Subject: Gear reducer for our arm joints

Hello,

We sell small robot arms under our own name and have them built by contract makers. For one joint we need a strain wave gear reducer, 120 to 1, with its output bearing built in so that the arm bolts straight to it. We expect to take 6,000 a year.

It must give 40 N m at 2,000 rpm input, two shifts a day, and survive 147 N m in an emergency stop. The arm puts 187 N m of tilt, 3.1 kN along the axis and 2.09 kN across it on the output. Our motor gives 0.55 N m continuously. Its shaft may sit 0.15 mm off centre after assembly. Play at the output may be 30 seconds of arc. Mass is at most 0.9 kg and length at most 42 mm, counting anything that enters our parts.

The neighbours exist, in frame size 20. The arm has a 90 mm pilot bore, a 70 mm spigot 2.5 mm high, and twelve M3 threads on an 84 mm circle. Midway between threads are four equally spaced pockets, 6 mm across and 3.5 mm deep. The motor adapter has a 70 mm pilot bore, sixteen M3 bolts on a 62 mm circle, a relief 53 mm across and 1.5 mm deep, and a 26 mm centre hole. The shaft is 8 mm with a 3 mm key and an end screw. Both mounting faces carry our O-rings.

The arms work indoors at 0 to 40 °C, and no grease may get out.

We are aiming at 170 dollars each, ex works. The maker will be a general gear and bearing shop with hobs from module 0.3 up, broaching, grinding, machining centres, lathes and heat treatment. Its suppliers cover castings, plastics, sheet metal, powder metal, forgings, extrusions, coatings and catalogue parts.

Regards,
Purchasing, robot arms

The designer's answer:

**What the joint asks for**

At 2,000 rpm the output turns at 2,000 / 120 = 16.7 rpm. With an assumed efficiency of 0.7, the motor must give 40 / 120 / 0.7 = 0.48 N m, within its 0.55. The toothed tube is bent twice in each input turn, 4,000 times a minute, so it has to be designed for endless fatigue. In an emergency stop the teeth carry 147 / 0.0254 = 5,790 N round the tube. The output bearing has its worst moment when tilt, thrust and side load come together.

**A hat, because the arm bolts outside the teeth**

The flexspline can be a cup, bolted through its floor, or a hat, whose rim turns outward. A cup's bolts must fit inside the tube, on a circle of perhaps 34 mm, where 147 N m makes 8.6 kN of shear. On the arm's own 84 mm circle it is 3.5 kN. The hat's rim reaches that circle directly and needs no extra output piece, so I take the hat.

The circular spline bolts to the motor adapter and stands still. The rim and the bearing's outer ring turn with the arm, against the motor.

**One row of crossed rollers**

Two rows of bearings would take the tilt well, but a second row adds about 10 mm of ring. Between 90 and 52 mm diameter that is 0.33 kg of steel, which would break both the mass and the length limit. One row of crossed rollers takes all three loads in a 17.5 mm outer ring.

There are 36 rollers, 5 mm in diameter and 4.8 mm long, on a 70 mm circle. The combined static load is 2,090 + 2 x 187,000 / 70 + 0.44 x 3,100 = 8.8 kN, against an estimated rating of 21 kN. Nylon spacers keep neighbouring rollers from rubbing.

A split outer ring would make filling easy, but its joint would set the preload and need a second ring ground to match. I keep the ring whole and fill through a 6 mm slot in the inner ring's back. A ground plug closes it. A hollow 0.04 mm deep, ground across ring and plug, unloads each roller before it crosses a seam. Preload is set by choosing rollers in steps of 0.002 mm.

Both rings are 100Cr6 forgings, turned, drilled and tapped soft, then hardened and ground. The exposed outer ring is blackened.

**Teeth for 120 to 1**

An oval has two lobes, so the tooth counts differ by two: 240 on the flexspline and 242 on the circular spline give 240 / 2 = 120. Module 0.21, with the teeth shifted out by one module, puts the flexspline's pitch circle at 50.82 mm. The cam pushes the tube out by 0.23 mm on the long axis, where the teeth mesh 0.27 mm deep. On the short axis the tips clear by 2 x 0.23 - 0.27 = 0.19 mm.

This module is below the shop's hobs. Broaching suits both gears at 6,000 a year, and the circular spline's teeth run straight through. The flexspline's teeth end where the tube falls below their roots, which lets ring broaches run out before the rim. A broach leaves teeth straight, though, and these are crowned: tips and flanks fall by 7² / (2 x 250) = 0.1 mm at the open end. The process that cuts this crown has still to be chosen.

**A tube thin enough to bend**

The finished tube and diaphragm are 0.32 mm thick, with 0.62 mm under the tooth roots. Bending the toothed ring oval gives 210,000 x 0.31 x 3 x 0.23 / 24.8² = 73 MPa, before the roots concentrate it; a wall twice as thick would double that. In an emergency stop the plain tube sees 147,000 / (2π x 24.7² x 0.32) = 120 MPa of shear. In steady running the knee between tube and diaphragm works hardest, at an estimated 265 MPa against roughly 500 MPa of endurance.

The hat is 42CrMo4, forged, then quenched and tempered before any cutting, so no later heat distorts the teeth. It is turned and toothed with more than twice its final wall, then ground thin and tumbled.

**Letting the cam find its own centre**

A cam keyed straight to the shaft would be simplest. With the shaft 0.15 mm off, however, one mesh would deepen by more than half of its 0.27 mm and the other would lose as much. An Oldham coupling of hub, slider and cam lets the cam float 0.2 mm each way.

The coupling's lugs have 0.03 mm of play at 17 mm radius. Over two joints and the ratio that is 2 x 0.03 / 17 / 120, or 6 seconds of arc, and 12 at the limits of tolerance.

The price decides two processes here. The slider has lugs on both faces, so it is pressed and sintered and only the lug flanks are ground. The cam's oval is milled with a spring pass, which saves a grinding step. Cam and hub are C45.

**Bought parts and sealing**

The flexible ball bearing is a catalogue part, 35.56 x 49.06 mm, with 23 balls. Rollers, circlip, screws, O-rings and a 70 x 78 x 5 mm lip seal are bought too. The lip seal runs on the inner ring. One O-ring lies round the circular spline's spigot and one in front of the rim's pilot; your face O-rings close the two mounting faces. The hub turns freely in the adapter's 26 mm hole, so the motor needs a shaft seal of its own. The unit has no wiring, and the shaft fills its bore, so the joint's cables pass outside.

**Putting it together and taking it apart**

1. The outer ring goes over the inner ring. Rollers and spacers enter in turn, then the plug and its M2 screw.
2. The lip seal, small O-ring and circular spline go in from the front.
3. The large O-ring and flexspline go in from behind. The tooth tips, 51.09 mm across, pass the inner ring's 52 mm bore. Still round, they overlap the fixed teeth by up to 0.04 mm on the radius, so the tube is squeezed slightly oval as it enters.
4. The flexible bearing is pressed on the cam. Slider, cam and bronze washer are stacked on the hub and held by the circlip, and this group enters from the front.

Four M2 screws in front and four M3 screws behind hold the unit together until your bolts carry the load. When the adapter comes off, the wave generator comes out on the motor's shaft for greasing. Gears, cam and bearing are matched by measured size, so they are replaced as a set.

**Against the brief**

- Ratio: met, 120.
- 40 N m at 2,000 rpm: to be tested. Knee fatigue and the flexible bearing's life decide it.
- 147 N m: to be tested. The tube's 120 MPa is modest beside roughly 0.58 x 650 = 375 MPa of shear yield, but tooth roots reach an estimated 340 MPa, and the torque at which the teeth jump has yet to be calculated. Your bolts each need about 300 N of friction at either circle.
- Arm loads: met for strength on the bearing's estimated static rating, 8.8 against 21 kN. Life is to be tested: with all three loads at their limit all the time, an estimated dynamic rating of 15 kN gives (15 / 8.8)^(10/3) x 10^6 / (16.7 x 60) = 5,900 hours, about a year and a half of two shifts. Whether that is enough depends on your years of service and the real share of full load, which I still have to ask you for.
- Motor torque: 0.48 N m on the assumed efficiency. Your 0.55 needs an efficiency of at least 40 / 120 / 0.55 = 0.61, to be tested at 0 °C too, where the grease drags most.
- Shaft offset: 0.2 mm of float against 0.15 at nominal sizes, but not shown at the limits of tolerance. The 0.05 mm to spare has to cover the gears' own centring error and the tolerances of the coupling's bores. These must be summed before release, and the bores of cam and slider opened if they come to more.
- Play: 6 seconds of arc from the coupling, 12 at worst. The mesh is matched to leave none; the motor's key can add some, so the total is to be tested.
- Mass: met, about 0.8 kg against 0.9.
- Length: met, 3 + 33.5 = 36.5 mm from rim screw heads to hub nose, against 42. The heads stand 3 mm into your pockets.
- Interfaces: met for pilots (90 h7 and 70 H7 at the arm, 70 h7 at the adapter), bolt circles (12 on 84 mm, 16 on 62 mm), pockets (heads 5.5 x 3 mm), shaft (bore 8 H7, keyway 3 JS9) and relief, where the circlip takes 1 of the 1.5 mm. The arm's O-ring has 42 - 3 - 35 - 0.3 = 3.7 mm of face between the pockets and the recess's broken edge, to be compared with its groove; the adapter's O-ring has 2.5 mm of face, which is still to be checked, as the next line shows.
- Grease and temperature: to be tested, with a seal on the motor's shaft. The adapter's O-ring has to seal between your 53 mm relief and the counterbores of the circular spline's own screws. M3 screws would leave it only 28 - 26.5 = 1.5 mm of face, so these four are M2 in 4 mm counterbores, which leaves 31 - 2 - 26.5 = 2.5 mm; whether your O-ring's groove lies within that has to be checked on the adapter.
- Price at 6,000 a year: not costed, so your 170 dollars stay open until the maker has quoted. Forged blanks, broached teeth, the sintered slider, the milled cam and catalogue bearing parts serve it.

Three weak spots remain. The plug costs the bearing some rating. Centring one gear in the other depends on two pilots with nominal play of 0.01 and 0.02 mm, and any error adds stress in the knee, which the fatigue sum has yet to include. The reducer can also be driven backwards, at an estimated 6 N m, so a joint under gravity needs a brake on the motor.

design.py (build123d, millimetres) builds the pieces and their assembly, and ends with product, the parts list, where each made piece names the folder of its shop programs.

FILE: design.py
"""Hat-type strain wave reducer, size 20, 120 to 1, with a crossed roller output bearing and a self-aligning input hub.

The motor's shaft turns the hub, and the hub turns the oval cam through an Oldham slider. The cam's ball bearing springs the flexspline
into the circular spline in two opposite zones, and each turn walks it back by two teeth. Its rim drives the black output flange.
The motor's adapter bolts to the circular spline; its shaft also holds the wave generator along the axis. Teeth and bearings run in grease.
The user's 16 and 12 bolts carry the torque; the unit's own screws only keep it together until it is mounted.

Every piece is built about z, the reducer's axis. z runs from the back (the flexspline's rim) to the front (the hub's nose).
"""

import math

from build123d import *


# ---------------------------------------------------------------- length along the axis, from the back of the rim
RIM_T = 3
OUTER_W = 17.5
SPLINE_W = 7.5
BODY_L = 29
OVERALL_L = 33.5  # over the hub
INNER_Z = 4.9  # back of the inner ring, clear of the diaphragm
RACE_Z = 10.2  # plane of the rollers
SPLINE_Z = BODY_L - SPLINE_W
INNER_W = SPLINE_Z - INNER_Z

# ---------------------------------------------------------------- mounting faces of frame size 20
FLANGE_D = 90  # pilot, h7
FLANGE_PCD = 84
FLANGE_HOLES = 12
RECESS_D = 70  # pilot in the rim, H7
SPLINE_D = 70  # pilot, h7
SPLINE_PCD = 62  # the standard circle, which the motor's adapter has
SPLINE_HOLES = 16
BOLT_HOLE = 3.5  # clears the user's M3 bolts
BOLT_MOUTH = 3.8
DRILL_POINT = 140
EDGE = 0.3  # broken edges
LEAD = 0.5  # lead-in of pilots and seats

# ---------------------------------------------------------------- screws, ISO 4762: thread, length, head, key
M3_SCREW = (3, 8, 5.5, 2.5)
M2_SCREW = (2, 6, 3.8, 1.5)
M3, M3_PITCH, M3_CORE, M3_DEPTH, M3_DRILLED = 3, 0.5, 2.5, 6, 7.5  # tapped holes
M2, M2_PITCH, M2_CORE, M2_DEPTH, M2_DRILLED = 2, 0.4, 1.6, 3.3, 4.5
TAP_MOUTH = 0.2
SCREWS = 4  # on each of the two bolt circles
SPLINE_SCREW_ANGLE = 1.5 * 360 / SPLINE_HOLES  # midway between two holes
RIM_SCREW_ANGLE = 0.5 * 360 / FLANGE_HOLES  # their heads stand on the rim, as is usual in this frame; the user's flange has four reliefs, 6 x 3.5 deep
SINK_HOLE, SINK_D, SINK_DEPTH = 2.2, 4, 4  # for the circular spline's own M2 screws; larger heads would take the face that the adapter's O-ring needs

# ---------------------------------------------------------------- flexible bearing 35.56 x 49.06, mean diameters
CAM_D = 35.56
BALLS, BALL_D, BALL_PCD = 23, 4.76, 42.3
RING_IN_D, RING_OUT_BORE = 38.2, 46.4
RING_IN_W, RING_OUT_W = 6, 7.2
RING_EDGE = 0.2
GROOVE_R = 0.515 * BALL_D
BEARING_PLAY = 0.015  # across the diameter, as bought
CAM_PRESS = 0.015  # the cam is so much larger than the ring's bore: 85 MPa in the ring, which swells by just that play
CAGE_BORE, CAGE_D = 39.4, 44
CAGE_BACK, CAGE_FINGER, CAGE_PLAY = 3.5, 1, 0.07  # back and finger tips from the balls' plane, and play in a pocket
BEARING_SET_BACK = 0.7  # below the tube's end
BALL_Z = BODY_L - BEARING_SET_BACK - RING_OUT_W / 2

# ---------------------------------------------------------------- gearing
FLEX_TEETH = 240
SPLINE_TEETH = FLEX_TEETH + 2
RATIO = FLEX_TEETH / (SPLINE_TEETH - FLEX_TEETH)  # 120, circular spline held
MODULE = 0.21
SHIFT = 1  # in modules: the teeth lie on 50.82
WAVE = 0.23  # the oval stands so far out of its mean circle on the long axis, and so far in on the short one
MESH_DEPTH = 0.27  # on the long axis; on the short one the tips pass each other by 2 x WAVE less this
DEDENDUM = 1.25 * MODULE
# Both gears have double-arc flanks: a full round root, a short straight, and a tip arc that follows the mating tooth's path out of the mesh.
FLANK_ANGLE, FLANK_END = 12, 0.02  # the straight's lean, and its end above the pitch circle
TIP_ARC_R, TIP_ARC_ANGLE = 0.3, 45
FLEX_GAP, SPLINE_GAP = 0.333, 0.326  # on the pitch circles; they leave no play, and both gears and the cam are matched by measured size
# The tube opens like a cone from the diaphragm. Its teeth are crowned along the axis, so that they bear over the balls and both ends run free.
CROWN_R, CROWN_Z = 250, 22
FLEX_PITCH_R = MODULE * (FLEX_TEETH / 2 + SHIFT)
FLEX_TIP_R = FLEX_PITCH_R + MESH_DEPTH / 2
FLEX_ROOT_R = FLEX_PITCH_R - DEDENDUM
SPLINE_PITCH_R = FLEX_PITCH_R + WAVE + (CAM_PRESS - BEARING_PLAY) / 2
SPLINE_TIP_R = SPLINE_PITCH_R - MESH_DEPTH / 2
SPLINE_BORE = 50.9  # as bored, before the teeth are cut

# ---------------------------------------------------------------- flexspline
TUBE_BORE = 49.06  # the flexible bearing's outside; the tube and that ring stand free and round, without the travelling wave
TUBE_WALL = 0.32  # tube and diaphragm
TOOTH_W = 10.4
TOOTH_RAMP, RAMP_R = 3, FLEX_ROOT_R - 0.05  # from the plain tube up to just under the teeth's root
TOOTH_EDGE = 0.2
TUBE_LEAD = (0.15, 0.5)  # for the flexible bearing, across and along
TUBE_CORNER = 1
RIM_CORNER = 0.6  # where the diaphragm leaves the rim
TOOTH_Z = BODY_L - TOOTH_W
TOOTH_FOOT = TOOTH_Z - (FLEX_TIP_R - RAMP_R)

# ---------------------------------------------------------------- the rim's pilot in the outer ring, and the O-ring in front of it
PILOT_D, PILOT_L, PILOT_PLAY = 78, 1.2, 0.01  # ground true to the tube, as its seat is to the raceway
RIM_RING, RIM_RING_ROOM = (75, 1.5), 1.15  # bore and cord, and the height that it is squeezed to
PILOT_SEAT_DEPTH, PILOT_SEAT_CORNER = PILOT_L + RIM_RING_ROOM, 0.5
DIAPHRAGM_Z = RIM_T + PILOT_L  # its front, level with the pilot's end

# ---------------------------------------------------------------- circular spline's spigot and its O-ring
SPIGOT_D, SPIGOT_L, SPIGOT_PLAY = 54, 2.5, 0.02
SPIGOT_RING = (54, 1)  # bore and cord
SPIGOT_GROOVE_D, SPIGOT_GROOVE_DEPTH = 56.8, 0.75

# ---------------------------------------------------------------- crossed roller bearing: 15 kN dynamic, 21 kN static, with one roller unloaded over the plug
ROLLER_PCD, ROLLERS = 70, 36
ROLLER_D, ROLLER_L, ROLLER_EDGE = 5, 4.8, 0.25  # rollers are picked in steps of 0.002 to set the preload
RACE_HALF = ROLLER_D / math.sqrt(2)  # half the diagonal of the square that the two grooves enclose
RACE_GAP = 0.5  # between the rings' shoulders
RELIEF_W, RELIEF_PAST = 0.6, 0.1  # wheel relief in the bottom of each groove
OUTER_BORE = ROLLER_PCD + RACE_GAP
INNER_D = ROLLER_PCD - RACE_GAP
INNER_BORE = 52
SPIGOT_SEAT_DEPTH = 6.5
SPACER_D, SPACER_T = 4.6, 2.8  # it sits on the chord between two rollers, nearer the inner ring, and clears that ring when damp and warm
SPACER_PLAY = 0.01  # in each saddle: 0.7 round the whole ring; the last spacer is picked to leave 0.5 to 1
PLUG_W, PLUG_PLAY = 6, 0.01  # filling slot; its ground walls keep the plug square
PLUG_PILOT_D, PLUG_PILOT_L, PLUG_SEAT_DEPTH = 3.8, 1.5, 1.7  # a ground pilot round the screw holds the plug from the rollers, with the same play
PLUG_SCREW_R, PLUG_HOLE, PLUG_SINK_D, PLUG_SINK_DEPTH = 28.8, 2.2, 4, 3.5
# One shallow hollow is ground across ring and plug, about an axis beside the bearing's. It fades out 6.7 to each side,
# so a roller sheds its load before the first seam and takes it up again after the second.
HOLLOW_DEPTH, HOLLOW_SHIFT = 0.04, 3
PLUG_H = RACE_Z - INNER_Z
INNER_HOLE_ANGLE = 0.5 * 360 / SPLINE_HOLES  # the slot lies between two tapped holes

# ---------------------------------------------------------------- lip seal 70 x 78 x 5
SEAL_SHAFT, SEAL_D, SEAL_W = 70, 78, 5
SEAL_PRESS = 0.2  # its rubber skin is so much larger than the seat
SEAL_SEAT_DEPTH = 5.3
SEAL_STEP_D, SEAL_STEP_DEPTH = 75.5, 0.4  # room for the lip behind the seat
SEAL_LAND_W = 7
SEAL_LEAD = (0.4, 0.8)  # across and along

# ---------------------------------------------------------------- cam, Oldham coupling and hub
HUB_D = 22
FLOAT = 0.2  # the hub may stand so far off the cam's centre
FLOAT_BORE = HUB_D + 2 * FLOAT  # of cam and slider
CAM_SHOULDER_D, CAM_SHOULDER_W = 37.6, 1
CAM_W = RING_IN_W + CAM_SHOULDER_W
SLOT_W, SLOT_DEPTH = 6, 3
LUG_PLAY, LUG_H = 0.03, 2.7
SLIDER_D, SLIDER_T = 34, 3
KEEPER_D, KEEPER_T = 42, 1.5  # the slider's flange, which keeps the cage on the balls
HUB_FLANGE_D, HUB_FLANGE_T = 34, 3
HUB_SLOT_R, HUB_SLOT_CORNER = 11.3, 1.7  # where the flange's slots end
HUB_LUG_R = 13.3  # where the lugs in them begin
END_PLAY = 0.1  # at each face of the slider and under the washer
SHAFT_D, KEY_W, KEY_OVER = 8, 3, 9.4  # motor shaft 8 H7, keyway DIN 6885 3 JS9
WASHER_D = 30
WASHER_BORE, WASHER_T = 22.2, 1
CLIP_GROOVE_D, CLIP_GROOVE_W, CLIP_T = 21, 1.3, 1.2  # GB/T 894 and DIN 471, 22 x 1.2
CLIP_D, CLIP_OFFSET, CLIP_LUG_R = 24.8, 0.6, 14.7
CLIP_EYE, CLIP_EYE_R = 2, 12.6
CLIP_GAP_ANGLE, CLIP_EYE_ANGLE, CLIP_LUG_ANGLE, CLIP_FOOT_ANGLE = 9, 23, 33, 49  # each from the middle of the gap

CAM_Z = BALL_Z + RING_IN_W / 2 - CAM_W
SLIDER_Z = CAM_Z - END_PLAY - SLIDER_T
HUB_Z = SLIDER_Z - END_PLAY - HUB_FLANGE_T
HUB_L = OVERALL_L - HUB_Z
WASHER_Z = CAM_Z + CAM_W + END_PLAY
CLIP_Z = WASHER_Z + WASHER_T
CLIP_GROOVE_Z = CLIP_Z + CLIP_T - CLIP_GROOVE_W - HUB_Z  # from the hub's back

# ---------------------------------------------------------------- sizes held closer than the processes' usual
GROUND_TRUE, TURNED_TRUE = 0.01, 0.02  # zones of the pilots and seats that centre one gear in the other
SLOT_PLACE, LUG_PLACE = 0.011, 0.004  # each flank of the coupling, plus or minus: it slides freely, within the unit's backlash

# ---------------------------------------------------------------- ratings at the output
RATED_TORQUE, MOMENTARY_TORQUE = 40, 147  # N m, at 2000 rpm of the input and in an emergency stop
EFFICIENCY = 0.7
AXIAL_LOAD, RADIAL_LOAD = 3100, 2090  # N
TILT = 187  # N m

SPLINE_ANGLE = 18.5
CAM_ANGLE = 153  # the long axis; the keyway lies on the short one
CLIP_ANGLE = 281
BALL_ANGLE = 90


def polar(radius, angle):
    return radius * math.cos(math.radians(angle)), radius * math.sin(math.radians(angle))


def section(*corners, chamfers=(), fillets=()):
    """Half section of a turned piece through corners (radius, z). chamfers and fillets: (number of the corner, size)."""
    with BuildSketch(Plane.XZ) as half:
        Polygon(*corners, align=None)
        for k, size in chamfers:
            chamfer(half.vertices().sort_by_distance((*corners[k], 0))[0], size)
        for k, size in fillets:
            fillet(half.vertices().sort_by_distance((*corners[k], 0))[0], size)
    return half.sketch


def groove(side, z):
    """Corners of a right-angled raceway with its wheel relief, back to front; side is 1 in the outer ring and -1 in the inner."""
    steps = [(RACE_GAP / 2, RACE_HALF - RACE_GAP / 2), (RACE_HALF - RELIEF_W / 2, RELIEF_W / 2), (RACE_HALF + RELIEF_PAST, RELIEF_W / 2)]
    return [(ROLLER_PCD / 2 + side * r, z - h) for r, h in steps] + [(ROLLER_PCD / 2 + side * r, z + h) for r, h in steps[::-1]]


def oval(diameter):
    """Half axes of a circle of that diameter, bent as the cam bends it."""
    return diameter / 2 + WAVE, diameter / 2 - WAVE


def on_oval(diameter, angle):
    long, short = oval(diameter)
    return long * math.cos(math.radians(angle)), short * math.sin(math.radians(angle))


def crown(z):
    """How far the flexspline's teeth fall below their full height at z."""
    return (z - CROWN_Z) ** 2 / (2 * CROWN_R)


def tooth_gap(width, depth=DEDENDUM):
    """The gap between two teeth of either gear, its root at x = -depth and the pitch circle at x = 0."""
    lean = math.radians(FLANK_ANGLE)
    root_r = (width / 2 - depth * math.tan(lean)) * math.cos(lean) / (1 - math.sin(lean))
    with BuildSketch() as gap:
        with BuildLine():
            root = JernArc((-depth, 0), (0, 1), root_r, FLANK_ANGLE - 90)
            flank = Line(root @ 1, (FLANK_END, width / 2 + FLANK_END * math.tan(lean)))
            tip = JernArc(flank @ 1, flank % 1, TIP_ARC_R, TIP_ARC_ANGLE)
            Polyline(tip @ 1, ((tip @ 1).X, 0), root @ 0)
        make_face()
        mirror(about=Plane.XZ)
    return gap.sketch


def flex_teeth(z):
    """Outline of the flexspline's teeth at z; the first stands on +x. Flanks and tips follow the crown, and the roots run straight."""
    gap = tooth_gap(FLEX_GAP, DEDENDUM - crown(z))
    with BuildSketch() as outline:
        Circle(FLEX_TIP_R - crown(z))
        with PolarLocations(FLEX_PITCH_R - crown(z), FLEX_TEETH, 180 / FLEX_TEETH):
            add(gap, mode=Mode.SUBTRACT)
    return outline.sketch


def spline_teeth():
    """Outline of the circular spline's toothed bore. A gap lies on the cam's long axis, where a tooth of the flexspline stands in it."""
    gap = tooth_gap(SPLINE_GAP)
    with BuildSketch() as outline:
        Circle(SPLINE_TIP_R)
        with PolarLocations(SPLINE_PITCH_R, SPLINE_TEETH, CAM_ANGLE - SPLINE_ANGLE):
            add(gap, rotation=180)
    return outline.sketch


def make_circular_spline():
    """The rigid internal gear. Its seating face is on z = 0, and the spigot reaches back into the inner ring."""
    bore, spigot, outside = SPLINE_BORE / 2, (SPIGOT_D - SPIGOT_PLAY) / 2, SPLINE_D / 2
    teeth = spline_teeth()
    with BuildPart() as spline:
        revolve(section((bore, -SPIGOT_L), (spigot, -SPIGOT_L), (spigot, 0), (outside, 0), (outside, SPLINE_W), (bore, SPLINE_W),
                        chamfers=[(0, EDGE), (1, EDGE), (3, EDGE), (4, LEAD)]), Axis.Z)
        with Locations((0, 0, SPLINE_W)):
            with PolarLocations(SPLINE_PCD / 2, SPLINE_HOLES):
                Hole(BOLT_HOLE / 2)
            with PolarLocations(SPLINE_PCD / 2, SCREWS, SPLINE_SCREW_ANGLE):
                CounterBoreHole(SINK_HOLE / 2, SINK_D / 2, SINK_DEPTH)
        extrude(Plane.XY.offset(-SPIGOT_L) * teeth, SPIGOT_L + SPLINE_W, clean=False, mode=Mode.SUBTRACT)
    return spline.part


def toothed_band():
    """The flexspline's open end: the crowned teeth, their chamfers, and the bore under them."""
    bore = TUBE_BORE / 2
    outlines = [Plane.XY.offset(z) * flex_teeth(z) for z in (TOOTH_FOOT - LEAD, CROWN_Z, BODY_L + LEAD)]
    with BuildPart() as band:
        loft(outlines, clean=False)
        revolve(section((bore, TOOTH_FOOT), (RAMP_R, TOOTH_FOOT), (FLEX_TIP_R + EDGE, TOOTH_Z + EDGE), (FLEX_TIP_R + EDGE, BODY_L - TOOTH_EDGE - EDGE),
                        (FLEX_TIP_R - TOOTH_EDGE, BODY_L), (bore + TUBE_LEAD[0], BODY_L), (bore, BODY_L - TUBE_LEAD[1])), Axis.Z, clean=False, mode=Mode.INTERSECT)
    return band.part


def make_flexspline():
    """The hat: rim, diaphragm and toothed tube, free and round as it is machined.
    The wave generator springs the tube's end oval by WAVE, which sinks the teeth MESH_DEPTH into the circular spline's on the long axis."""
    bore, tube, back = TUBE_BORE / 2, TUBE_BORE / 2 + TUBE_WALL, DIAPHRAGM_Z - TUBE_WALL
    pilot = (PILOT_D - PILOT_PLAY) / 2
    band = toothed_band()
    with BuildPart() as hat:
        revolve(section((RECESS_D / 2, 0), (FLANGE_D / 2, 0), (FLANGE_D / 2, RIM_T), (pilot, RIM_T), (pilot, DIAPHRAGM_Z), (tube, DIAPHRAGM_Z),
                        (tube, TOOTH_FOOT - TOOTH_RAMP), (RAMP_R, TOOTH_FOOT), (bore, TOOTH_FOOT), (bore, back), (RECESS_D / 2, back),
                        chamfers=[(0, EDGE), (1, EDGE), (2, EDGE), (4, EDGE)],
                        fillets=[(5, TUBE_CORNER), (9, TUBE_CORNER + TUBE_WALL), (10, RIM_CORNER)]), Axis.Z)
        with Locations((0, 0, RIM_T)):
            with PolarLocations(FLANGE_PCD / 2, FLANGE_HOLES):
                Hole(BOLT_HOLE / 2, RIM_T)
            with PolarLocations(FLANGE_PCD / 2, SCREWS, RIM_SCREW_ANGLE):
                Hole(BOLT_HOLE / 2, RIM_T)
        add(band, clean=False)
    return hat.part


def tapped_hole(thread, core, depth, drilled):
    """A blind tapped hole that runs down from z = 0 and ends in the drill's point."""
    point = core / 2 / math.tan(math.radians(DRILL_POINT / 2))
    with BuildPart() as hole:
        revolve(section((0, 0), (0, -drilled - point), (core / 2, -drilled), (core / 2, -depth), (thread / 2, -depth), (thread / 2, -TAP_MOUTH),
                        (thread / 2 + TAP_MOUTH, 0)), Axis.Z)
    return hole.part


def make_outer_ring():
    """The black flange: outer ring of the crossed roller bearing, with the seal's seat in front, and the rim's face and the seat of its pilot on z = 0."""
    bore, outside, seat, step = OUTER_BORE / 2, FLANGE_D / 2, SEAL_D / 2, SEAL_STEP_D / 2
    floor = OUTER_W - SEAL_SEAT_DEPTH
    tapped = tapped_hole(M3, M3_CORE, M3_DEPTH, M3_DRILLED)
    with BuildPart() as ring:
        revolve(section((bore, PILOT_SEAT_DEPTH), (PILOT_D / 2, PILOT_SEAT_DEPTH), (PILOT_D / 2, 0), (outside, 0), (outside, OUTER_W),
                        (seat + SEAL_LEAD[0], OUTER_W), (seat, OUTER_W - SEAL_LEAD[1]), (seat, floor), (step, floor),
                        (step, floor - SEAL_STEP_DEPTH), (bore, floor - SEAL_STEP_DEPTH), *groove(1, RACE_Z - RIM_T)[::-1],
                        chamfers=[(0, EDGE), (2, EDGE), (3, EDGE), (4, LEAD), (10, EDGE)], fillets=[(1, PILOT_SEAT_CORNER)]), Axis.Z)
        with Locations((0, 0, OUTER_W)):
            with PolarLocations(FLANGE_PCD / 2, FLANGE_HOLES):
                CounterSinkHole(BOLT_HOLE / 2, BOLT_MOUTH / 2, counter_sink_angle=90)
        with PolarLocations(FLANGE_PCD / 2, SCREWS, RIM_SCREW_ANGLE):
            add(tapped, rotation=(180, 0, 0), mode=Mode.SUBTRACT)
    return ring.part


def hollow_flank():
    """Both ends of the hollow's flank, as (radius about its own axis, z in the inner ring), from the back to the groove's middle."""
    bottom = ROLLER_PCD / 2 - RACE_HALF - HOLLOW_DEPTH * math.sqrt(2) + HOLLOW_SHIFT
    return [(bottom + RACE_HALF, PLUG_H - RACE_HALF), (bottom, PLUG_H)]


def hollow():
    """What the wheel sweeps as it grinds the hollow, which lies on +x."""
    low, high = hollow_flank()
    with BuildPart() as swept:
        revolve(section(low, (low[0] + ROLLER_D, low[1]), (low[0] + ROLLER_D, high[1]), high), Axis.Z)
    return Pos(-HOLLOW_SHIFT, 0, 0) * swept.part


def make_inner_ring():
    """Inner ring of the crossed roller bearing, its back on z = 0. The circular spline seats on its front, and the seal runs on its land."""
    bore, seat, recess, land = INNER_BORE / 2, SPIGOT_D / 2, SPIGOT_GROOVE_D / 2, SEAL_SHAFT / 2
    step, shelf, rise = INNER_W - SPIGOT_SEAT_DEPTH, INNER_W - SPIGOT_GROOVE_DEPTH, INNER_W - SEAL_LAND_W
    tapped, small_tapped = tapped_hole(M3, M3_CORE, M3_DEPTH, M3_DRILLED), tapped_hole(M2, M2_CORE, M2_DEPTH, M2_DRILLED)
    wheel = hollow()
    with BuildPart() as ring:
        revolve(section((bore, 0), (INNER_D / 2, 0), *groove(-1, PLUG_H), (INNER_D / 2, rise - (land - INNER_D / 2)), (land, rise), (land, INNER_W - SEAL_LEAD[1]),
                        (land - SEAL_LEAD[0], INNER_W), (recess, INNER_W), (recess, shelf), (seat, shelf), (seat, step), (bore, step - (seat - bore)),
                        chamfers=[(0, EDGE), (1, EDGE), (14, EDGE)]), Axis.Z)
        add(wheel, mode=Mode.SUBTRACT)
        with BuildSketch(Plane.YZ):  # filling slot, with its lead-in
            Polygon((0, 0), (PLUG_W / 2 + EDGE, 0), (PLUG_W / 2, EDGE), (PLUG_W / 2, PLUG_H), (0, PLUG_H), align=None)
            mirror(about=Plane.YZ)
        extrude(amount=land, mode=Mode.SUBTRACT)
        with Locations(Location((PLUG_SCREW_R, 0, PLUG_H), (180, 0, 0))):
            Hole(PLUG_PILOT_D / 2, PLUG_SEAT_DEPTH)
        with Locations((PLUG_SCREW_R, 0, PLUG_H + PLUG_SEAT_DEPTH)):
            add(small_tapped, rotation=(180, 0, 0), mode=Mode.SUBTRACT)
        with Locations((0, 0, INNER_W)):
            with PolarLocations(SPLINE_PCD / 2, SPLINE_HOLES, INNER_HOLE_ANGLE):
                add(tapped, mode=Mode.SUBTRACT)
            with PolarLocations(SPLINE_PCD / 2, SCREWS, INNER_HOLE_ANGLE + SPLINE_SCREW_ANGLE):
                add(small_tapped, mode=Mode.SUBTRACT)
    return ring.part


def make_filling_plug():
    """Closes the slot and guides the rollers past it. It is drawn about the bearing's axis, where it lies in the inner ring."""
    wheel = hollow()
    with BuildPart() as plug:
        with BuildSketch():
            with Locations((INNER_BORE / 2, 0)):
                Rectangle(INNER_D, PLUG_W - PLUG_PLAY, align=(Align.MIN, Align.CENTER))
            Circle(INNER_D / 2, mode=Mode.INTERSECT)
        extrude(amount=PLUG_H)
        chamfer(plug.edges().group_by(Axis.Z)[-1].filter_by(Axis.X), LEAD)
        add(wheel, mode=Mode.SUBTRACT)
        with BuildSketch(Plane.XY.offset(PLUG_H)):
            with Locations((PLUG_SCREW_R, 0)):
                Circle((PLUG_PILOT_D - PLUG_PLAY) / 2)
        extrude(amount=PLUG_PILOT_L)
        chamfer(plug.edges().group_by(Axis.Z)[-1], EDGE)
        with Locations(Location((PLUG_SCREW_R, 0, 0), (180, 0, 0))):
            CounterBoreHole(PLUG_HOLE / 2, PLUG_SINK_D / 2, PLUG_SINK_DEPTH)
    return plug.part


def make_roller():
    with BuildPart() as roller:
        Cylinder(ROLLER_D / 2, ROLLER_L)
        chamfer(roller.edges().filter_by(GeomType.CIRCLE), ROLLER_EDGE)
    return roller.part


def make_spacer():
    """Lies between two rollers, z along the raceway. Each face is a saddle; the two cross as the rollers do.
    A saddle falls away to both ends as the rollers fan out round the circle, so it fits either way round.
    The saddles lie at 45 degrees to x, so the gate's mark on +x always points into a free corner of the raceway."""
    half = ROLLER_PCD / 2 * math.sin(math.pi / ROLLERS)
    fan = math.degrees(math.asin(math.sin(math.pi / ROLLERS) / math.sqrt(2)))
    with BuildPart() as spacer:
        Cylinder(SPACER_D / 2, SPACER_T)
        for lean in (90 - fan, 90 + fan):
            with Locations(Rot(0, 0, 45)), Locations(Location((0, 0, half), (lean, 0, 0)), Location((0, 0, -half), (0, lean, 0))):
                Cylinder(ROLLER_D / 2 + SPACER_PLAY, 2 * ROLLER_L, mode=Mode.SUBTRACT)
    return spacer.part


def make_lip_seal():
    """Air side on z = 0, with its dust lip; the sprung lip faces the rollers. The lips are drawn as they sit on the land."""
    r, h = SEAL_SHAFT / 2, (SEAL_D + SEAL_PRESS - SEAL_SHAFT) / 2
    case = [(0.93, 0), (1, 0.08), (1, 0.9), (0.93, 1), (0.76, 1), (0.72, 0.95), (0.72, 0.28)]
    lips = [(0.38, 0.28), (0.31, 0.42), (0.38, 0.56), (0.38, 0.76), (0.45, 0.8), (0.45, 0.88), (0.38, 0.95), (0.29, 0.95), (0, 0.72), (0.22, 0.28),
            (0, 0.1), (0, 0.04), (0.3, 0.1), (0.62, 0.1), (0.68, 0)]
    with BuildPart() as seal:
        with BuildSketch(Plane.XZ):
            Polygon(*[(r + a * h, b * SEAL_W) for a, b in case + lips], align=None)
            with Locations((r + 0.43 * h, 0.66 * SEAL_W)):
                Circle(0.07 * SEAL_W)  # garter spring
        revolve(axis=Axis.Z)
    return seal.part


def make_o_ring(bore, cord):
    with BuildPart() as ring:
        Torus((bore + cord) / 2, cord / 2)
    return ring.part


def make_cap_screw(thread, length, head, key):
    with BuildPart() as screw:
        revolve(section((0, -length), (thread / 2, -length), (thread / 2, 0), (head / 2, 0), (head / 2, thread), (0, thread),
                        chamfers=[(1, 0.12 * thread)], fillets=[(4, 0.1 * thread)]), Axis.Z)
        with BuildSketch(Plane.XY.offset(thread)):
            RegularPolygon(key / 2, 6, major_radius=False)
        extrude(amount=-0.45 * thread, mode=Mode.SUBTRACT)
        revolve(section((0, 0.35 * thread), (0.48 * key, 0.55 * thread), (0.48 * key, thread - 0.12 * key), (0.6 * key, thread), (0, thread)),
                Axis.Z, mode=Mode.SUBTRACT)  # the socket's coned floor and chamfered mouth
    return screw.part


def make_bearing_inner_ring():
    """Bent oval for good by the cam that it turns with. The balls' plane is z = 0, the long axis x."""
    track_d = BALL_PCD - BALL_D - BEARING_PLAY + 2 * GROOVE_R  # before the cam swells it
    with BuildPart() as ring:
        with BuildSketch():
            Ellipse(*oval(RING_IN_D))
            Ellipse(*oval(CAM_D), mode=Mode.SUBTRACT)
        extrude(amount=RING_IN_W / 2, both=True)
        chamfer(ring.edges().filter_by(GeomType.ELLIPSE), RING_EDGE)
        with BuildLine() as track:
            EllipticalCenterArc((0, 0), *oval(track_d), arc_size=360)
        with BuildSketch(Plane.XZ):
            with Locations((oval(track_d)[0], 0)):
                Circle(GROOVE_R)
        sweep(path=track.line, mode=Mode.SUBTRACT)
    return ring.part


def make_bearing_outer_ring():
    """It turns with the flexspline while the wave runs through both, so both are drawn free and round.
    The balls on the long axis stand WAVE into its groove: so far they spring ring and tube outward."""
    with BuildPart() as ring:
        Cylinder(TUBE_BORE / 2, RING_OUT_W)
        Hole(RING_OUT_BORE / 2)
        chamfer(ring.edges().filter_by(GeomType.CIRCLE), RING_EDGE)
        Torus((BALL_PCD + BALL_D) / 2 - GROOVE_R, GROOVE_R, mode=Mode.SUBTRACT)
    return ring.part


def ball_places():
    return [on_oval(BALL_PCD, BALL_ANGLE - CAM_ANGLE + k * 360 / BALLS) for k in range(BALLS)]


def make_bearing_ball():
    with BuildPart() as ball:
        Sphere(BALL_D / 2)
    return ball.part


def make_bearing_cage():
    """Nylon crown: a closed back, and fingers that snap past the balls' middle."""
    with BuildPart() as cage:
        with BuildSketch(Plane.XY.offset(-CAGE_BACK)):
            Ellipse(*oval(CAGE_D))
            Ellipse(*oval(CAGE_BORE), mode=Mode.SUBTRACT)
        extrude(amount=CAGE_BACK + CAGE_FINGER)
        with Locations(*ball_places()):
            Sphere(BALL_D / 2 + CAGE_PLAY, mode=Mode.SUBTRACT)
    return cage.part


def make_cam():
    """The oval plug, long axis x, its back on z = 0. The bearing is pressed on to the shoulder; the slot takes the slider's front lugs."""
    with BuildPart() as cam:
        with BuildSketch():
            Circle(CAM_SHOULDER_D / 2)
        extrude(amount=CAM_SHOULDER_W)
        with BuildSketch(Plane.XY.offset(CAM_SHOULDER_W)):
            Ellipse(*oval(CAM_D + CAM_PRESS))
        extrude(amount=RING_IN_W)
        Hole(FLOAT_BORE / 2)
        chamfer(cam.edges().group_by(Axis.Z)[-1], EDGE)
        chamfer(cam.edges().group_by(Axis.Z)[0].sort_by(SortBy.RADIUS)[0], EDGE)
        with BuildSketch():
            Rectangle(SLOT_W, 2 * CAM_D)
        extrude(amount=SLOT_DEPTH, mode=Mode.SUBTRACT)
    return cam.part


def make_slider():
    """Middle disc of the Oldham coupling, its back on z = 0: two lugs along y for the cam, two along x for the hub."""
    with BuildPart() as slider:
        revolve(section((FLOAT_BORE / 2, 0), (SLIDER_D / 2, 0), (SLIDER_D / 2, SLIDER_T - KEEPER_T), (KEEPER_D / 2, SLIDER_T - KEEPER_T),
                        (KEEPER_D / 2, SLIDER_T), (FLOAT_BORE / 2, SLIDER_T)), Axis.Z)
        with BuildSketch(Plane.XY.offset(SLIDER_T)):
            Circle(SLIDER_D / 2)
            Circle(FLOAT_BORE / 2, mode=Mode.SUBTRACT)
            Rectangle(SLOT_W - LUG_PLAY, KEEPER_D, mode=Mode.INTERSECT)
        extrude(amount=LUG_H)
        with BuildSketch():
            Circle(SLIDER_D / 2)
            Rectangle(2 * HUB_LUG_R, SLIDER_D, mode=Mode.SUBTRACT)
            Rectangle(KEEPER_D, SLOT_W - LUG_PLAY, mode=Mode.INTERSECT)
        extrude(amount=-LUG_H)
        tips = slider.edges().filter_by(GeomType.LINE).group_by(Axis.Z)
        chamfer(tips[-1] + tips[0].filter_by(Axis.X), EDGE)  # lead-in on the lugs' flanks
    return slider.part


def make_hub():
    """Input hub, its back on z = 0: slotted flange, circlip groove, and a bore with the keyway on +x."""
    bore, shank, floor = SHAFT_D / 2, HUB_D / 2, CLIP_GROOVE_D / 2
    with BuildPart() as hub:
        revolve(section((bore, 0), (HUB_FLANGE_D / 2, 0), (HUB_FLANGE_D / 2, HUB_FLANGE_T), (shank, HUB_FLANGE_T), (shank, CLIP_GROOVE_Z), (floor, CLIP_GROOVE_Z),
                        (floor, CLIP_GROOVE_Z + CLIP_GROOVE_W), (shank, CLIP_GROOVE_Z + CLIP_GROOVE_W), (shank, HUB_L), (bore, HUB_L),
                        chamfers=[(0, LEAD), (1, EDGE), (2, EDGE), (8, LEAD), (9, EDGE)]), Axis.Z)
        with BuildSketch():
            with PolarLocations(HUB_SLOT_R, 2, 90):
                RectangleRounded(HUB_D, SLOT_W, HUB_SLOT_CORNER, align=(Align.MIN, Align.CENTER))
        extrude(amount=HUB_FLANGE_T, mode=Mode.SUBTRACT)
        with BuildSketch():
            Rectangle(KEY_OVER - bore, KEY_W, align=(Align.MIN, Align.CENTER))
        extrude(amount=HUB_L, mode=Mode.SUBTRACT)
    return hub.part


def make_thrust_washer():
    with BuildPart() as washer:
        with BuildSketch():
            Circle(WASHER_D / 2)
            Circle(WASHER_BORE / 2, mode=Mode.SUBTRACT)
        extrude(amount=WASHER_T)
    return washer.part


def make_circlip():
    """Sprung into its groove, the gap on +x."""
    lug = [(CLIP_LUG_R, CLIP_GAP_ANGLE), (CLIP_LUG_R, CLIP_LUG_ANGLE), (HUB_D / 2, CLIP_FOOT_ANGLE)]
    tip, heel, foot = (polar(*corner) for corner in lug)
    with BuildPart() as clip:
        with BuildSketch() as flat:
            with BuildLine():
                Polyline(heel, foot, (0, 0), tip)
                RadiusArc(tip, heel, -CLIP_LUG_R)
            make_face()
            mirror(about=Plane.XZ)
            with Locations((-CLIP_OFFSET, 0)):
                Circle(CLIP_D / 2)
            Circle(CLIP_GROOVE_D / 2, mode=Mode.SUBTRACT)
            Polygon((0, 0), polar(CLIP_D, -CLIP_GAP_ANGLE), polar(CLIP_D, CLIP_GAP_ANGLE), align=None, mode=Mode.SUBTRACT)
            fillet(flat.vertices().filter_by(lambda corner: math.hypot(corner.X, corner.Y) > CLIP_EYE_R), LEAD)
            with Locations(polar(CLIP_EYE_R, CLIP_EYE_ANGLE), polar(CLIP_EYE_R, -CLIP_EYE_ANGLE)):
                Circle(CLIP_EYE / 2, mode=Mode.SUBTRACT)
        extrude(amount=CLIP_T)
    return clip.part


def at(z, angle=0, radius=0):
    """A place in the product: z along the axis, turned by an angle, and out along that angle. The unit stands on its edge, its front toward -y."""
    return Location((0, 0, FLANGE_D / 2), (90, 0, 0)) * Pos(0, 0, z) * Rot(0, 0, angle) * Pos(radius, 0, 0)


def way(z, angle=0, radius=0):
    """A move in the product: z toward the front, and outward at an angle."""
    x, up = polar(radius, angle)
    return [x, -z, up]

if __name__ == "__main__":
    roller, spacer, ball = make_roller(), make_spacer(), make_bearing_ball()
    m3_screw, m2_screw = make_cap_screw(*M3_SCREW), make_cap_screw(*M2_SCREW)
    plug_angle = SPLINE_ANGLE - INNER_HOLE_ANGLE
    pitch = 360 / ROLLERS
    chord_r = ROLLER_PCD / 2 * math.cos(math.pi / ROLLERS)
    over = Rot(180, 0, 0)

    assembly = Compound(children=[
        at(SPLINE_Z, SPLINE_ANGLE) * make_circular_spline(),  # Circular spline-1
        at(INNER_Z, plug_angle) * make_inner_ring(),  # Inner ring-1
        at(INNER_Z, plug_angle) * make_filling_plug(),  # Filling plug-1
        at(INNER_Z + PLUG_SINK_DEPTH, plug_angle, PLUG_SCREW_R) * over * m2_screw,  # Plug screw-1
        at(SPLINE_Z - SPIGOT_GROOVE_DEPTH / 2) * make_o_ring(*SPIGOT_RING),  # Spigot O-ring-1
        *[at(BODY_L - SINK_DEPTH, SPLINE_ANGLE + SPLINE_SCREW_ANGLE + k * 360 / SCREWS, SPLINE_PCD / 2) * m2_screw for k in range(SCREWS)],  # Spline screw
        at(RIM_T) * make_outer_ring(),  # Outer ring-1
        at(0) * make_flexspline(),  # Flexspline-1
        at(RIM_T + OUTER_W - SEAL_SEAT_DEPTH + SEAL_W) * over * make_lip_seal(),  # Lip seal-1
        at(DIAPHRAGM_Z + RIM_RING_ROOM / 2) * make_o_ring(*RIM_RING),  # Rim O-ring-1
        *[at(0, RIM_SCREW_ANGLE + k * 360 / SCREWS, FLANGE_PCD / 2) * over * m3_screw for k in range(SCREWS)],  # Rim screw
        *[at(RACE_Z, plug_angle + k * pitch, ROLLER_PCD / 2) * Rot(0, 45 * (-1) ** k, 0) * roller for k in range(ROLLERS)],  # Roller
        *[at(RACE_Z, plug_angle + (k + 0.5) * pitch, chord_r) * Rot(0, 90 * (k + 1), 0) * Rot(90, 0, 0) * spacer for k in range(ROLLERS)],  # Spacer
        at(CAM_Z, CAM_ANGLE) * make_cam(),  # Cam-1
        at(BALL_Z, CAM_ANGLE) * make_bearing_inner_ring(),  # Flexible bearing inner ring-1
        at(BALL_Z, CAM_ANGLE) * make_bearing_outer_ring(),  # Flexible bearing outer ring-1
        at(BALL_Z, CAM_ANGLE) * make_bearing_cage(),  # Flexible bearing cage-1
        *[at(BALL_Z, CAM_ANGLE) * Pos(*place) * ball for place in ball_places()],  # Flexible bearing ball
        at(SLIDER_Z, CAM_ANGLE) * make_slider(),  # Slider-1
        at(HUB_Z, CAM_ANGLE + 90) * make_hub(),  # Hub-1
        at(WASHER_Z) * make_thrust_washer(),  # Thrust washer-1
        at(CLIP_Z, CLIP_ANGLE) * make_circlip(),  # Circlip-1
    ])

    def copies(name, count):
        return [f"{name}-{k + 1}" for k in range(count)]

    def centre(z):
        return list(at(z).position)

    def running(turns):
        """Angles after so many turns of the input. Each set of rolling elements goes at the mean speed of its two raceways."""
        cam, flange = 360 * turns, -360 * turns / RATIO
        return {"input": cam, "ball set": (cam * (BALL_PCD - BALL_D) + flange * (BALL_PCD + BALL_D)) / (2 * BALL_PCD), "roller set": flange / 2}

    def skin(diameter, z):
        """A point on a piece's round face, clear of the filling slot."""
        return [0, diameter / 2, z]

    def flanks(width, place, z, across):
        """The four flanks of two slots or lugs of the coupling, their width along x or y."""
        spots = [(side * width / 2, end * (HUB_LUG_R + SLIDER_D / 2) / 2) for side in (1, -1) for end in (1, -1)]
        return [{"at": [a, b, z] if across == "x" else [b, a, z], "place": place} for a, b in spots]

    front, back = way(1), way(-1)
    flexible_bearing = "flexible ball bearing 35.56 x 49.06 x 7.2, 23 balls, radial play 0.015, for strain wave gear size 20"
    balls = ["Flexible bearing cage-1", *copies("Flexible bearing ball", BALLS)]

    # Rollers and spacers go in by turns through the slot, slanting out into the outer groove; the outer ring, held level in a nest, is turned to carry them round.
    slant = RACE_HALF - RACE_GAP / 2 + EDGE / 3
    chain = [(f"{name}-{k + 1}", ((k + half) * pitch + 180) % 360 - 180) for k in range(ROLLERS) for name, half in (("Roller", 0), ("Spacer", 0.5))]
    filling = [{"put": [copy], "turn": {"at": centre(RACE_Z), "axis": front, "angle": -angle}, "path": [way(-slant, plug_angle, -slant), way(-RACE_Z)]}
               for copy, angle in sorted(chain, key=lambda link: -abs(link[1]))]

    product = {
        "name": "Strain wave reducer, hat type, size 20, 120 to 1",
        "yearly": 6000,
        "pieces": {
            "Circular spline": {"folder": "circular_spline", "material": "alloy steel 42CrMo4", "finish": "matt grey steel"},
            "Flexspline": {"folder": "flexspline", "material": "alloy steel 42CrMo4", "finish": "bright steel"},
            "Outer ring": {"folder": "outer_ring", "material": "bearing steel 100Cr6", "finish": "blackened steel"},
            "Inner ring": {"folder": "inner_ring", "material": "bearing steel 100Cr6", "finish": "ground steel"},
            "Filling plug": {"folder": "filling_plug", "material": "bearing steel 100Cr6", "finish": "ground steel"},
            "Spacer": {"folder": "spacer", "material": "PA6", "finish": "white plastic"},
            "Cam": {"folder": "cam", "material": "steel C45", "finish": "bright steel"},
            "Slider": {"folder": "slider", "material": "sintered steel", "finish": "grey steel"},
            "Hub": {"folder": "hub", "material": "steel C45", "finish": "bright steel"},
            "Thrust washer": {"folder": "thrust_washer", "material": "phosphor bronze", "finish": "bronze"},
            "Roller": {"bought": "cylindrical roller 5 x 4.8, grade G2, for crossed roller bearings", "material": "bearing steel", "finish": "ground steel", "grams": 0.73},
            "Flexible bearing inner ring": {"bought": flexible_bearing, "material": "bearing steel", "finish": "ground steel", "grams": 7},
            "Flexible bearing outer ring": {"bought": flexible_bearing, "material": "bearing steel", "finish": "ground steel", "grams": 11},
            "Flexible bearing cage": {"bought": flexible_bearing, "material": "PA6", "finish": "grey plastic", "grams": 0.7},
            "Flexible bearing ball": {"bought": flexible_bearing, "material": "bearing steel", "finish": "polished steel", "grams": 0.44},
            "Circlip": {"bought": "external retaining ring GB/T 894, shaft 22, 1.2 thick", "material": "spring steel", "finish": "blackened spring steel", "grams": 1.5, "flexible": True},
            "Lip seal": {"bought": "rotary shaft seal 70 x 78 x 5, type AS, nbr", "material": "rubber NBR", "finish": "black rubber", "grams": 7},
            "Spigot O-ring": {"bought": "ORING 54x1", "material": "rubber NBR"},
            "Rim O-ring": {"bought": "ORING 75x1.5", "material": "rubber NBR"},
            # All screws go in with medium threadlocker.
            "Spline screw": {"bought": "ISO4762 M2x6", "finish": "nickel"},
            "Rim screw": {"bought": "ISO4762 M3x8", "finish": "blackened steel"},
            "Plug screw": {"bought": "ISO4762 M2x6", "finish": "blackened steel"},
        },
        "bodies": {
            "fixed": ["Circular spline-1", "Inner ring-1", "Filling plug-1", "Plug screw-1", "Spigot O-ring-1", *copies("Spline screw", SCREWS)],
            "output": ["Outer ring-1", "Flexspline-1", "Flexible bearing outer ring-1", "Lip seal-1", "Rim O-ring-1", *copies("Rim screw", SCREWS)],
            "rollers": [*copies("Roller", ROLLERS), *copies("Spacer", ROLLERS)],
            "cam": ["Cam-1", "Flexible bearing inner ring-1"],
            "balls": balls,
            "slider": ["Slider-1"],
            "hub": ["Hub-1", "Thrust washer-1", "Circlip-1"],
        },
        # The flexible bearing's outer ring has no join: the sprung tube grips it on the long axis
        "joins": [["Lip seal-1", "Outer ring-1", "press"], ["Flexible bearing inner ring-1", "Cam-1", "press"]],
        "joints": [
            {"name": "input", "type": "hinge", "on": "fixed", "moves": "cam", "at": centre(BALL_Z), "axis": front},
            {"name": "output", "type": "hinge", "on": "fixed", "moves": "output", "at": centre(RACE_Z), "axis": front},
            {"name": "ball set", "type": "hinge", "on": "fixed", "moves": "balls", "at": centre(BALL_Z), "axis": front},
            {"name": "roller set", "type": "hinge", "on": "fixed", "moves": "rollers", "at": centre(RACE_Z), "axis": front},
            # Each float ends where the hub's shank meets the bores of cam and slider; together they stay in a circle of radius FLOAT
            {"name": "slider float", "type": "slide", "on": "cam", "moves": "slider", "at": centre(CAM_Z), "axis": way(0, CAM_ANGLE + 90, 1), "range": [-FLOAT, FLOAT]},
            {"name": "hub float", "type": "slide", "on": "slider", "moves": "hub", "at": centre(SLIDER_Z), "axis": way(0, CAM_ANGLE, 1), "range": [-FLOAT, FLOAT]},
        ],
        # Each turn of the cam walks the flexspline's 240 teeth two teeth back round the circular spline's 242.
        # The cam has no teeth: it drives through the balls and the bent tube, whose teeth push against the circular spline's
        "couples": [
            {"follows": "output", "drive": "input", "ratio": -1 / RATIO, "between": ["Flexspline-1", "Cam-1"]},
        ],
        "order": [
            {"put": ["Inner ring-1"]},
            {"put": ["Outer ring-1"], "from": back, "travel": 25},
            *filling,
            {"put": ["Filling plug-1"], "from": back, "travel": 12},
            {"put": ["Plug screw-1"], "from": back, "travel": 15},
            {"put": ["Lip seal-1"], "from": front, "travel": 12},
            {"put": ["Spigot O-ring-1"], "from": front, "travel": 8},
            {"put": ["Circular spline-1"], "from": front, "travel": 12},
            {"put": copies("Spline screw", SCREWS), "from": front, "travel": 15},
            {"put": ["Rim O-ring-1"], "from": back, "travel": 8},
            {"put": ["Flexspline-1"], "from": back, "travel": 35},
            {"put": copies("Rim screw", SCREWS), "from": back, "travel": 15},
            {"group": "wave generator", "steps": [
                {"put": ["Hub-1"]},
                {"put": ["Slider-1"], "from": front, "travel": 25},
                {"group": "cam", "steps": [
                    {"put": ["Cam-1"]},
                    {"put": ["Flexible bearing inner ring-1", "Flexible bearing outer ring-1", *balls], "from": front, "travel": 12}]},
                {"put": ["@cam"], "from": front, "travel": 20},
                {"put": ["Thrust washer-1"], "from": front, "travel": 10},
                {"put": ["Circlip-1"], "from": front, "travel": 10}]},
            {"put": ["@wave generator"], "from": front, "travel": 25},
        ],
        "show": [
            {"move": {"slider float": FLOAT}, "seconds": 0.2},
            {"move": {"slider float": 0, "hub float": FLOAT}, "seconds": 0.2},
            {"move": {"hub float": 0}, "seconds": 0.2},
            {"move": running(1), "seconds": 1.5},
            {"move": running(15), "seconds": 4.5, "steady": True},
        ],
        "tolerances": {
            "Circular spline": {"features": [{"at": skin(SPIGOT_D - SPIGOT_PLAY, -SPIGOT_L / 2), "size": "js6", "position": TURNED_TRUE},
                                             {"at": skin(SPLINE_D, SPLINE_W / 2), "size": "h7"}]},
            "Inner ring": {"features": [{"at": skin(SPIGOT_D, INNER_W - SPIGOT_L), "size": "H5", "position": GROUND_TRUE}]},
            "Outer ring": {"features": [{"at": skin(PILOT_D, PILOT_L / 2), "size": "H5", "position": GROUND_TRUE},
                                        {"at": skin(FLANGE_D, OUTER_W / 2), "size": "h7"}]},
            "Flexspline": {"features": [{"at": skin(PILOT_D - PILOT_PLAY, RIM_T + PILOT_L / 2), "size": "js5", "position": GROUND_TRUE},
                                        {"at": skin(RECESS_D, RIM_T / 2), "size": "H7"}, {"at": skin(FLANGE_D, RIM_T / 2), "size": "h7"}]},
            "Cam": {"features": flanks(SLOT_W, SLOT_PLACE, SLOT_DEPTH / 2, "x")},
            "Slider": {"features": flanks(SLOT_W - LUG_PLAY, LUG_PLACE, SLIDER_T + LUG_H / 2, "x") + flanks(SLOT_W - LUG_PLAY, LUG_PLACE, -LUG_H / 2, "y")},
            "Hub": {"features": [*flanks(SLOT_W, SLOT_PLACE, HUB_FLANGE_T / 2, "x"), {"at": skin(SHAFT_D, HUB_L / 2), "size": "H7"}]},
        },
        "stands": False,
        "mounted": ["Circular spline-1"],
        "part_of": "robot joint",
        "carries": [{"on": ["Outer ring-1"], "newtons": RADIAL_LOAD}],
        "spec": {
            "grams": 810,
            "size": [FLANGE_D, OVERALL_L + M3_SCREW[0], FLANGE_D],
            "mates": [["Outer ring-1", f"PCD {FLANGE_PCD}"], ["Circular spline-1", f"PCD {SPLINE_PCD}"]],
            "work": [{"drive": "input", "by": "motor", "out": "output", "travel": 360 / RATIO, "newtons": 1000 * RATED_TORQUE, "rated": 1000 * RATED_TORQUE / RATIO / EFFICIENCY}],
            "loads": [{"joint": "output", "newton_metres": MOMENTARY_TORQUE}, {"on": "Outer ring-1", "newtons": AXIAL_LOAD, "way": back},
                      {"on": "Outer ring-1", "newtons": RADIAL_LOAD, "way": way(0, -90, 1), "at": centre(RACE_Z - 1000 * TILT / RADIAL_LOAD)}],
        },
    }
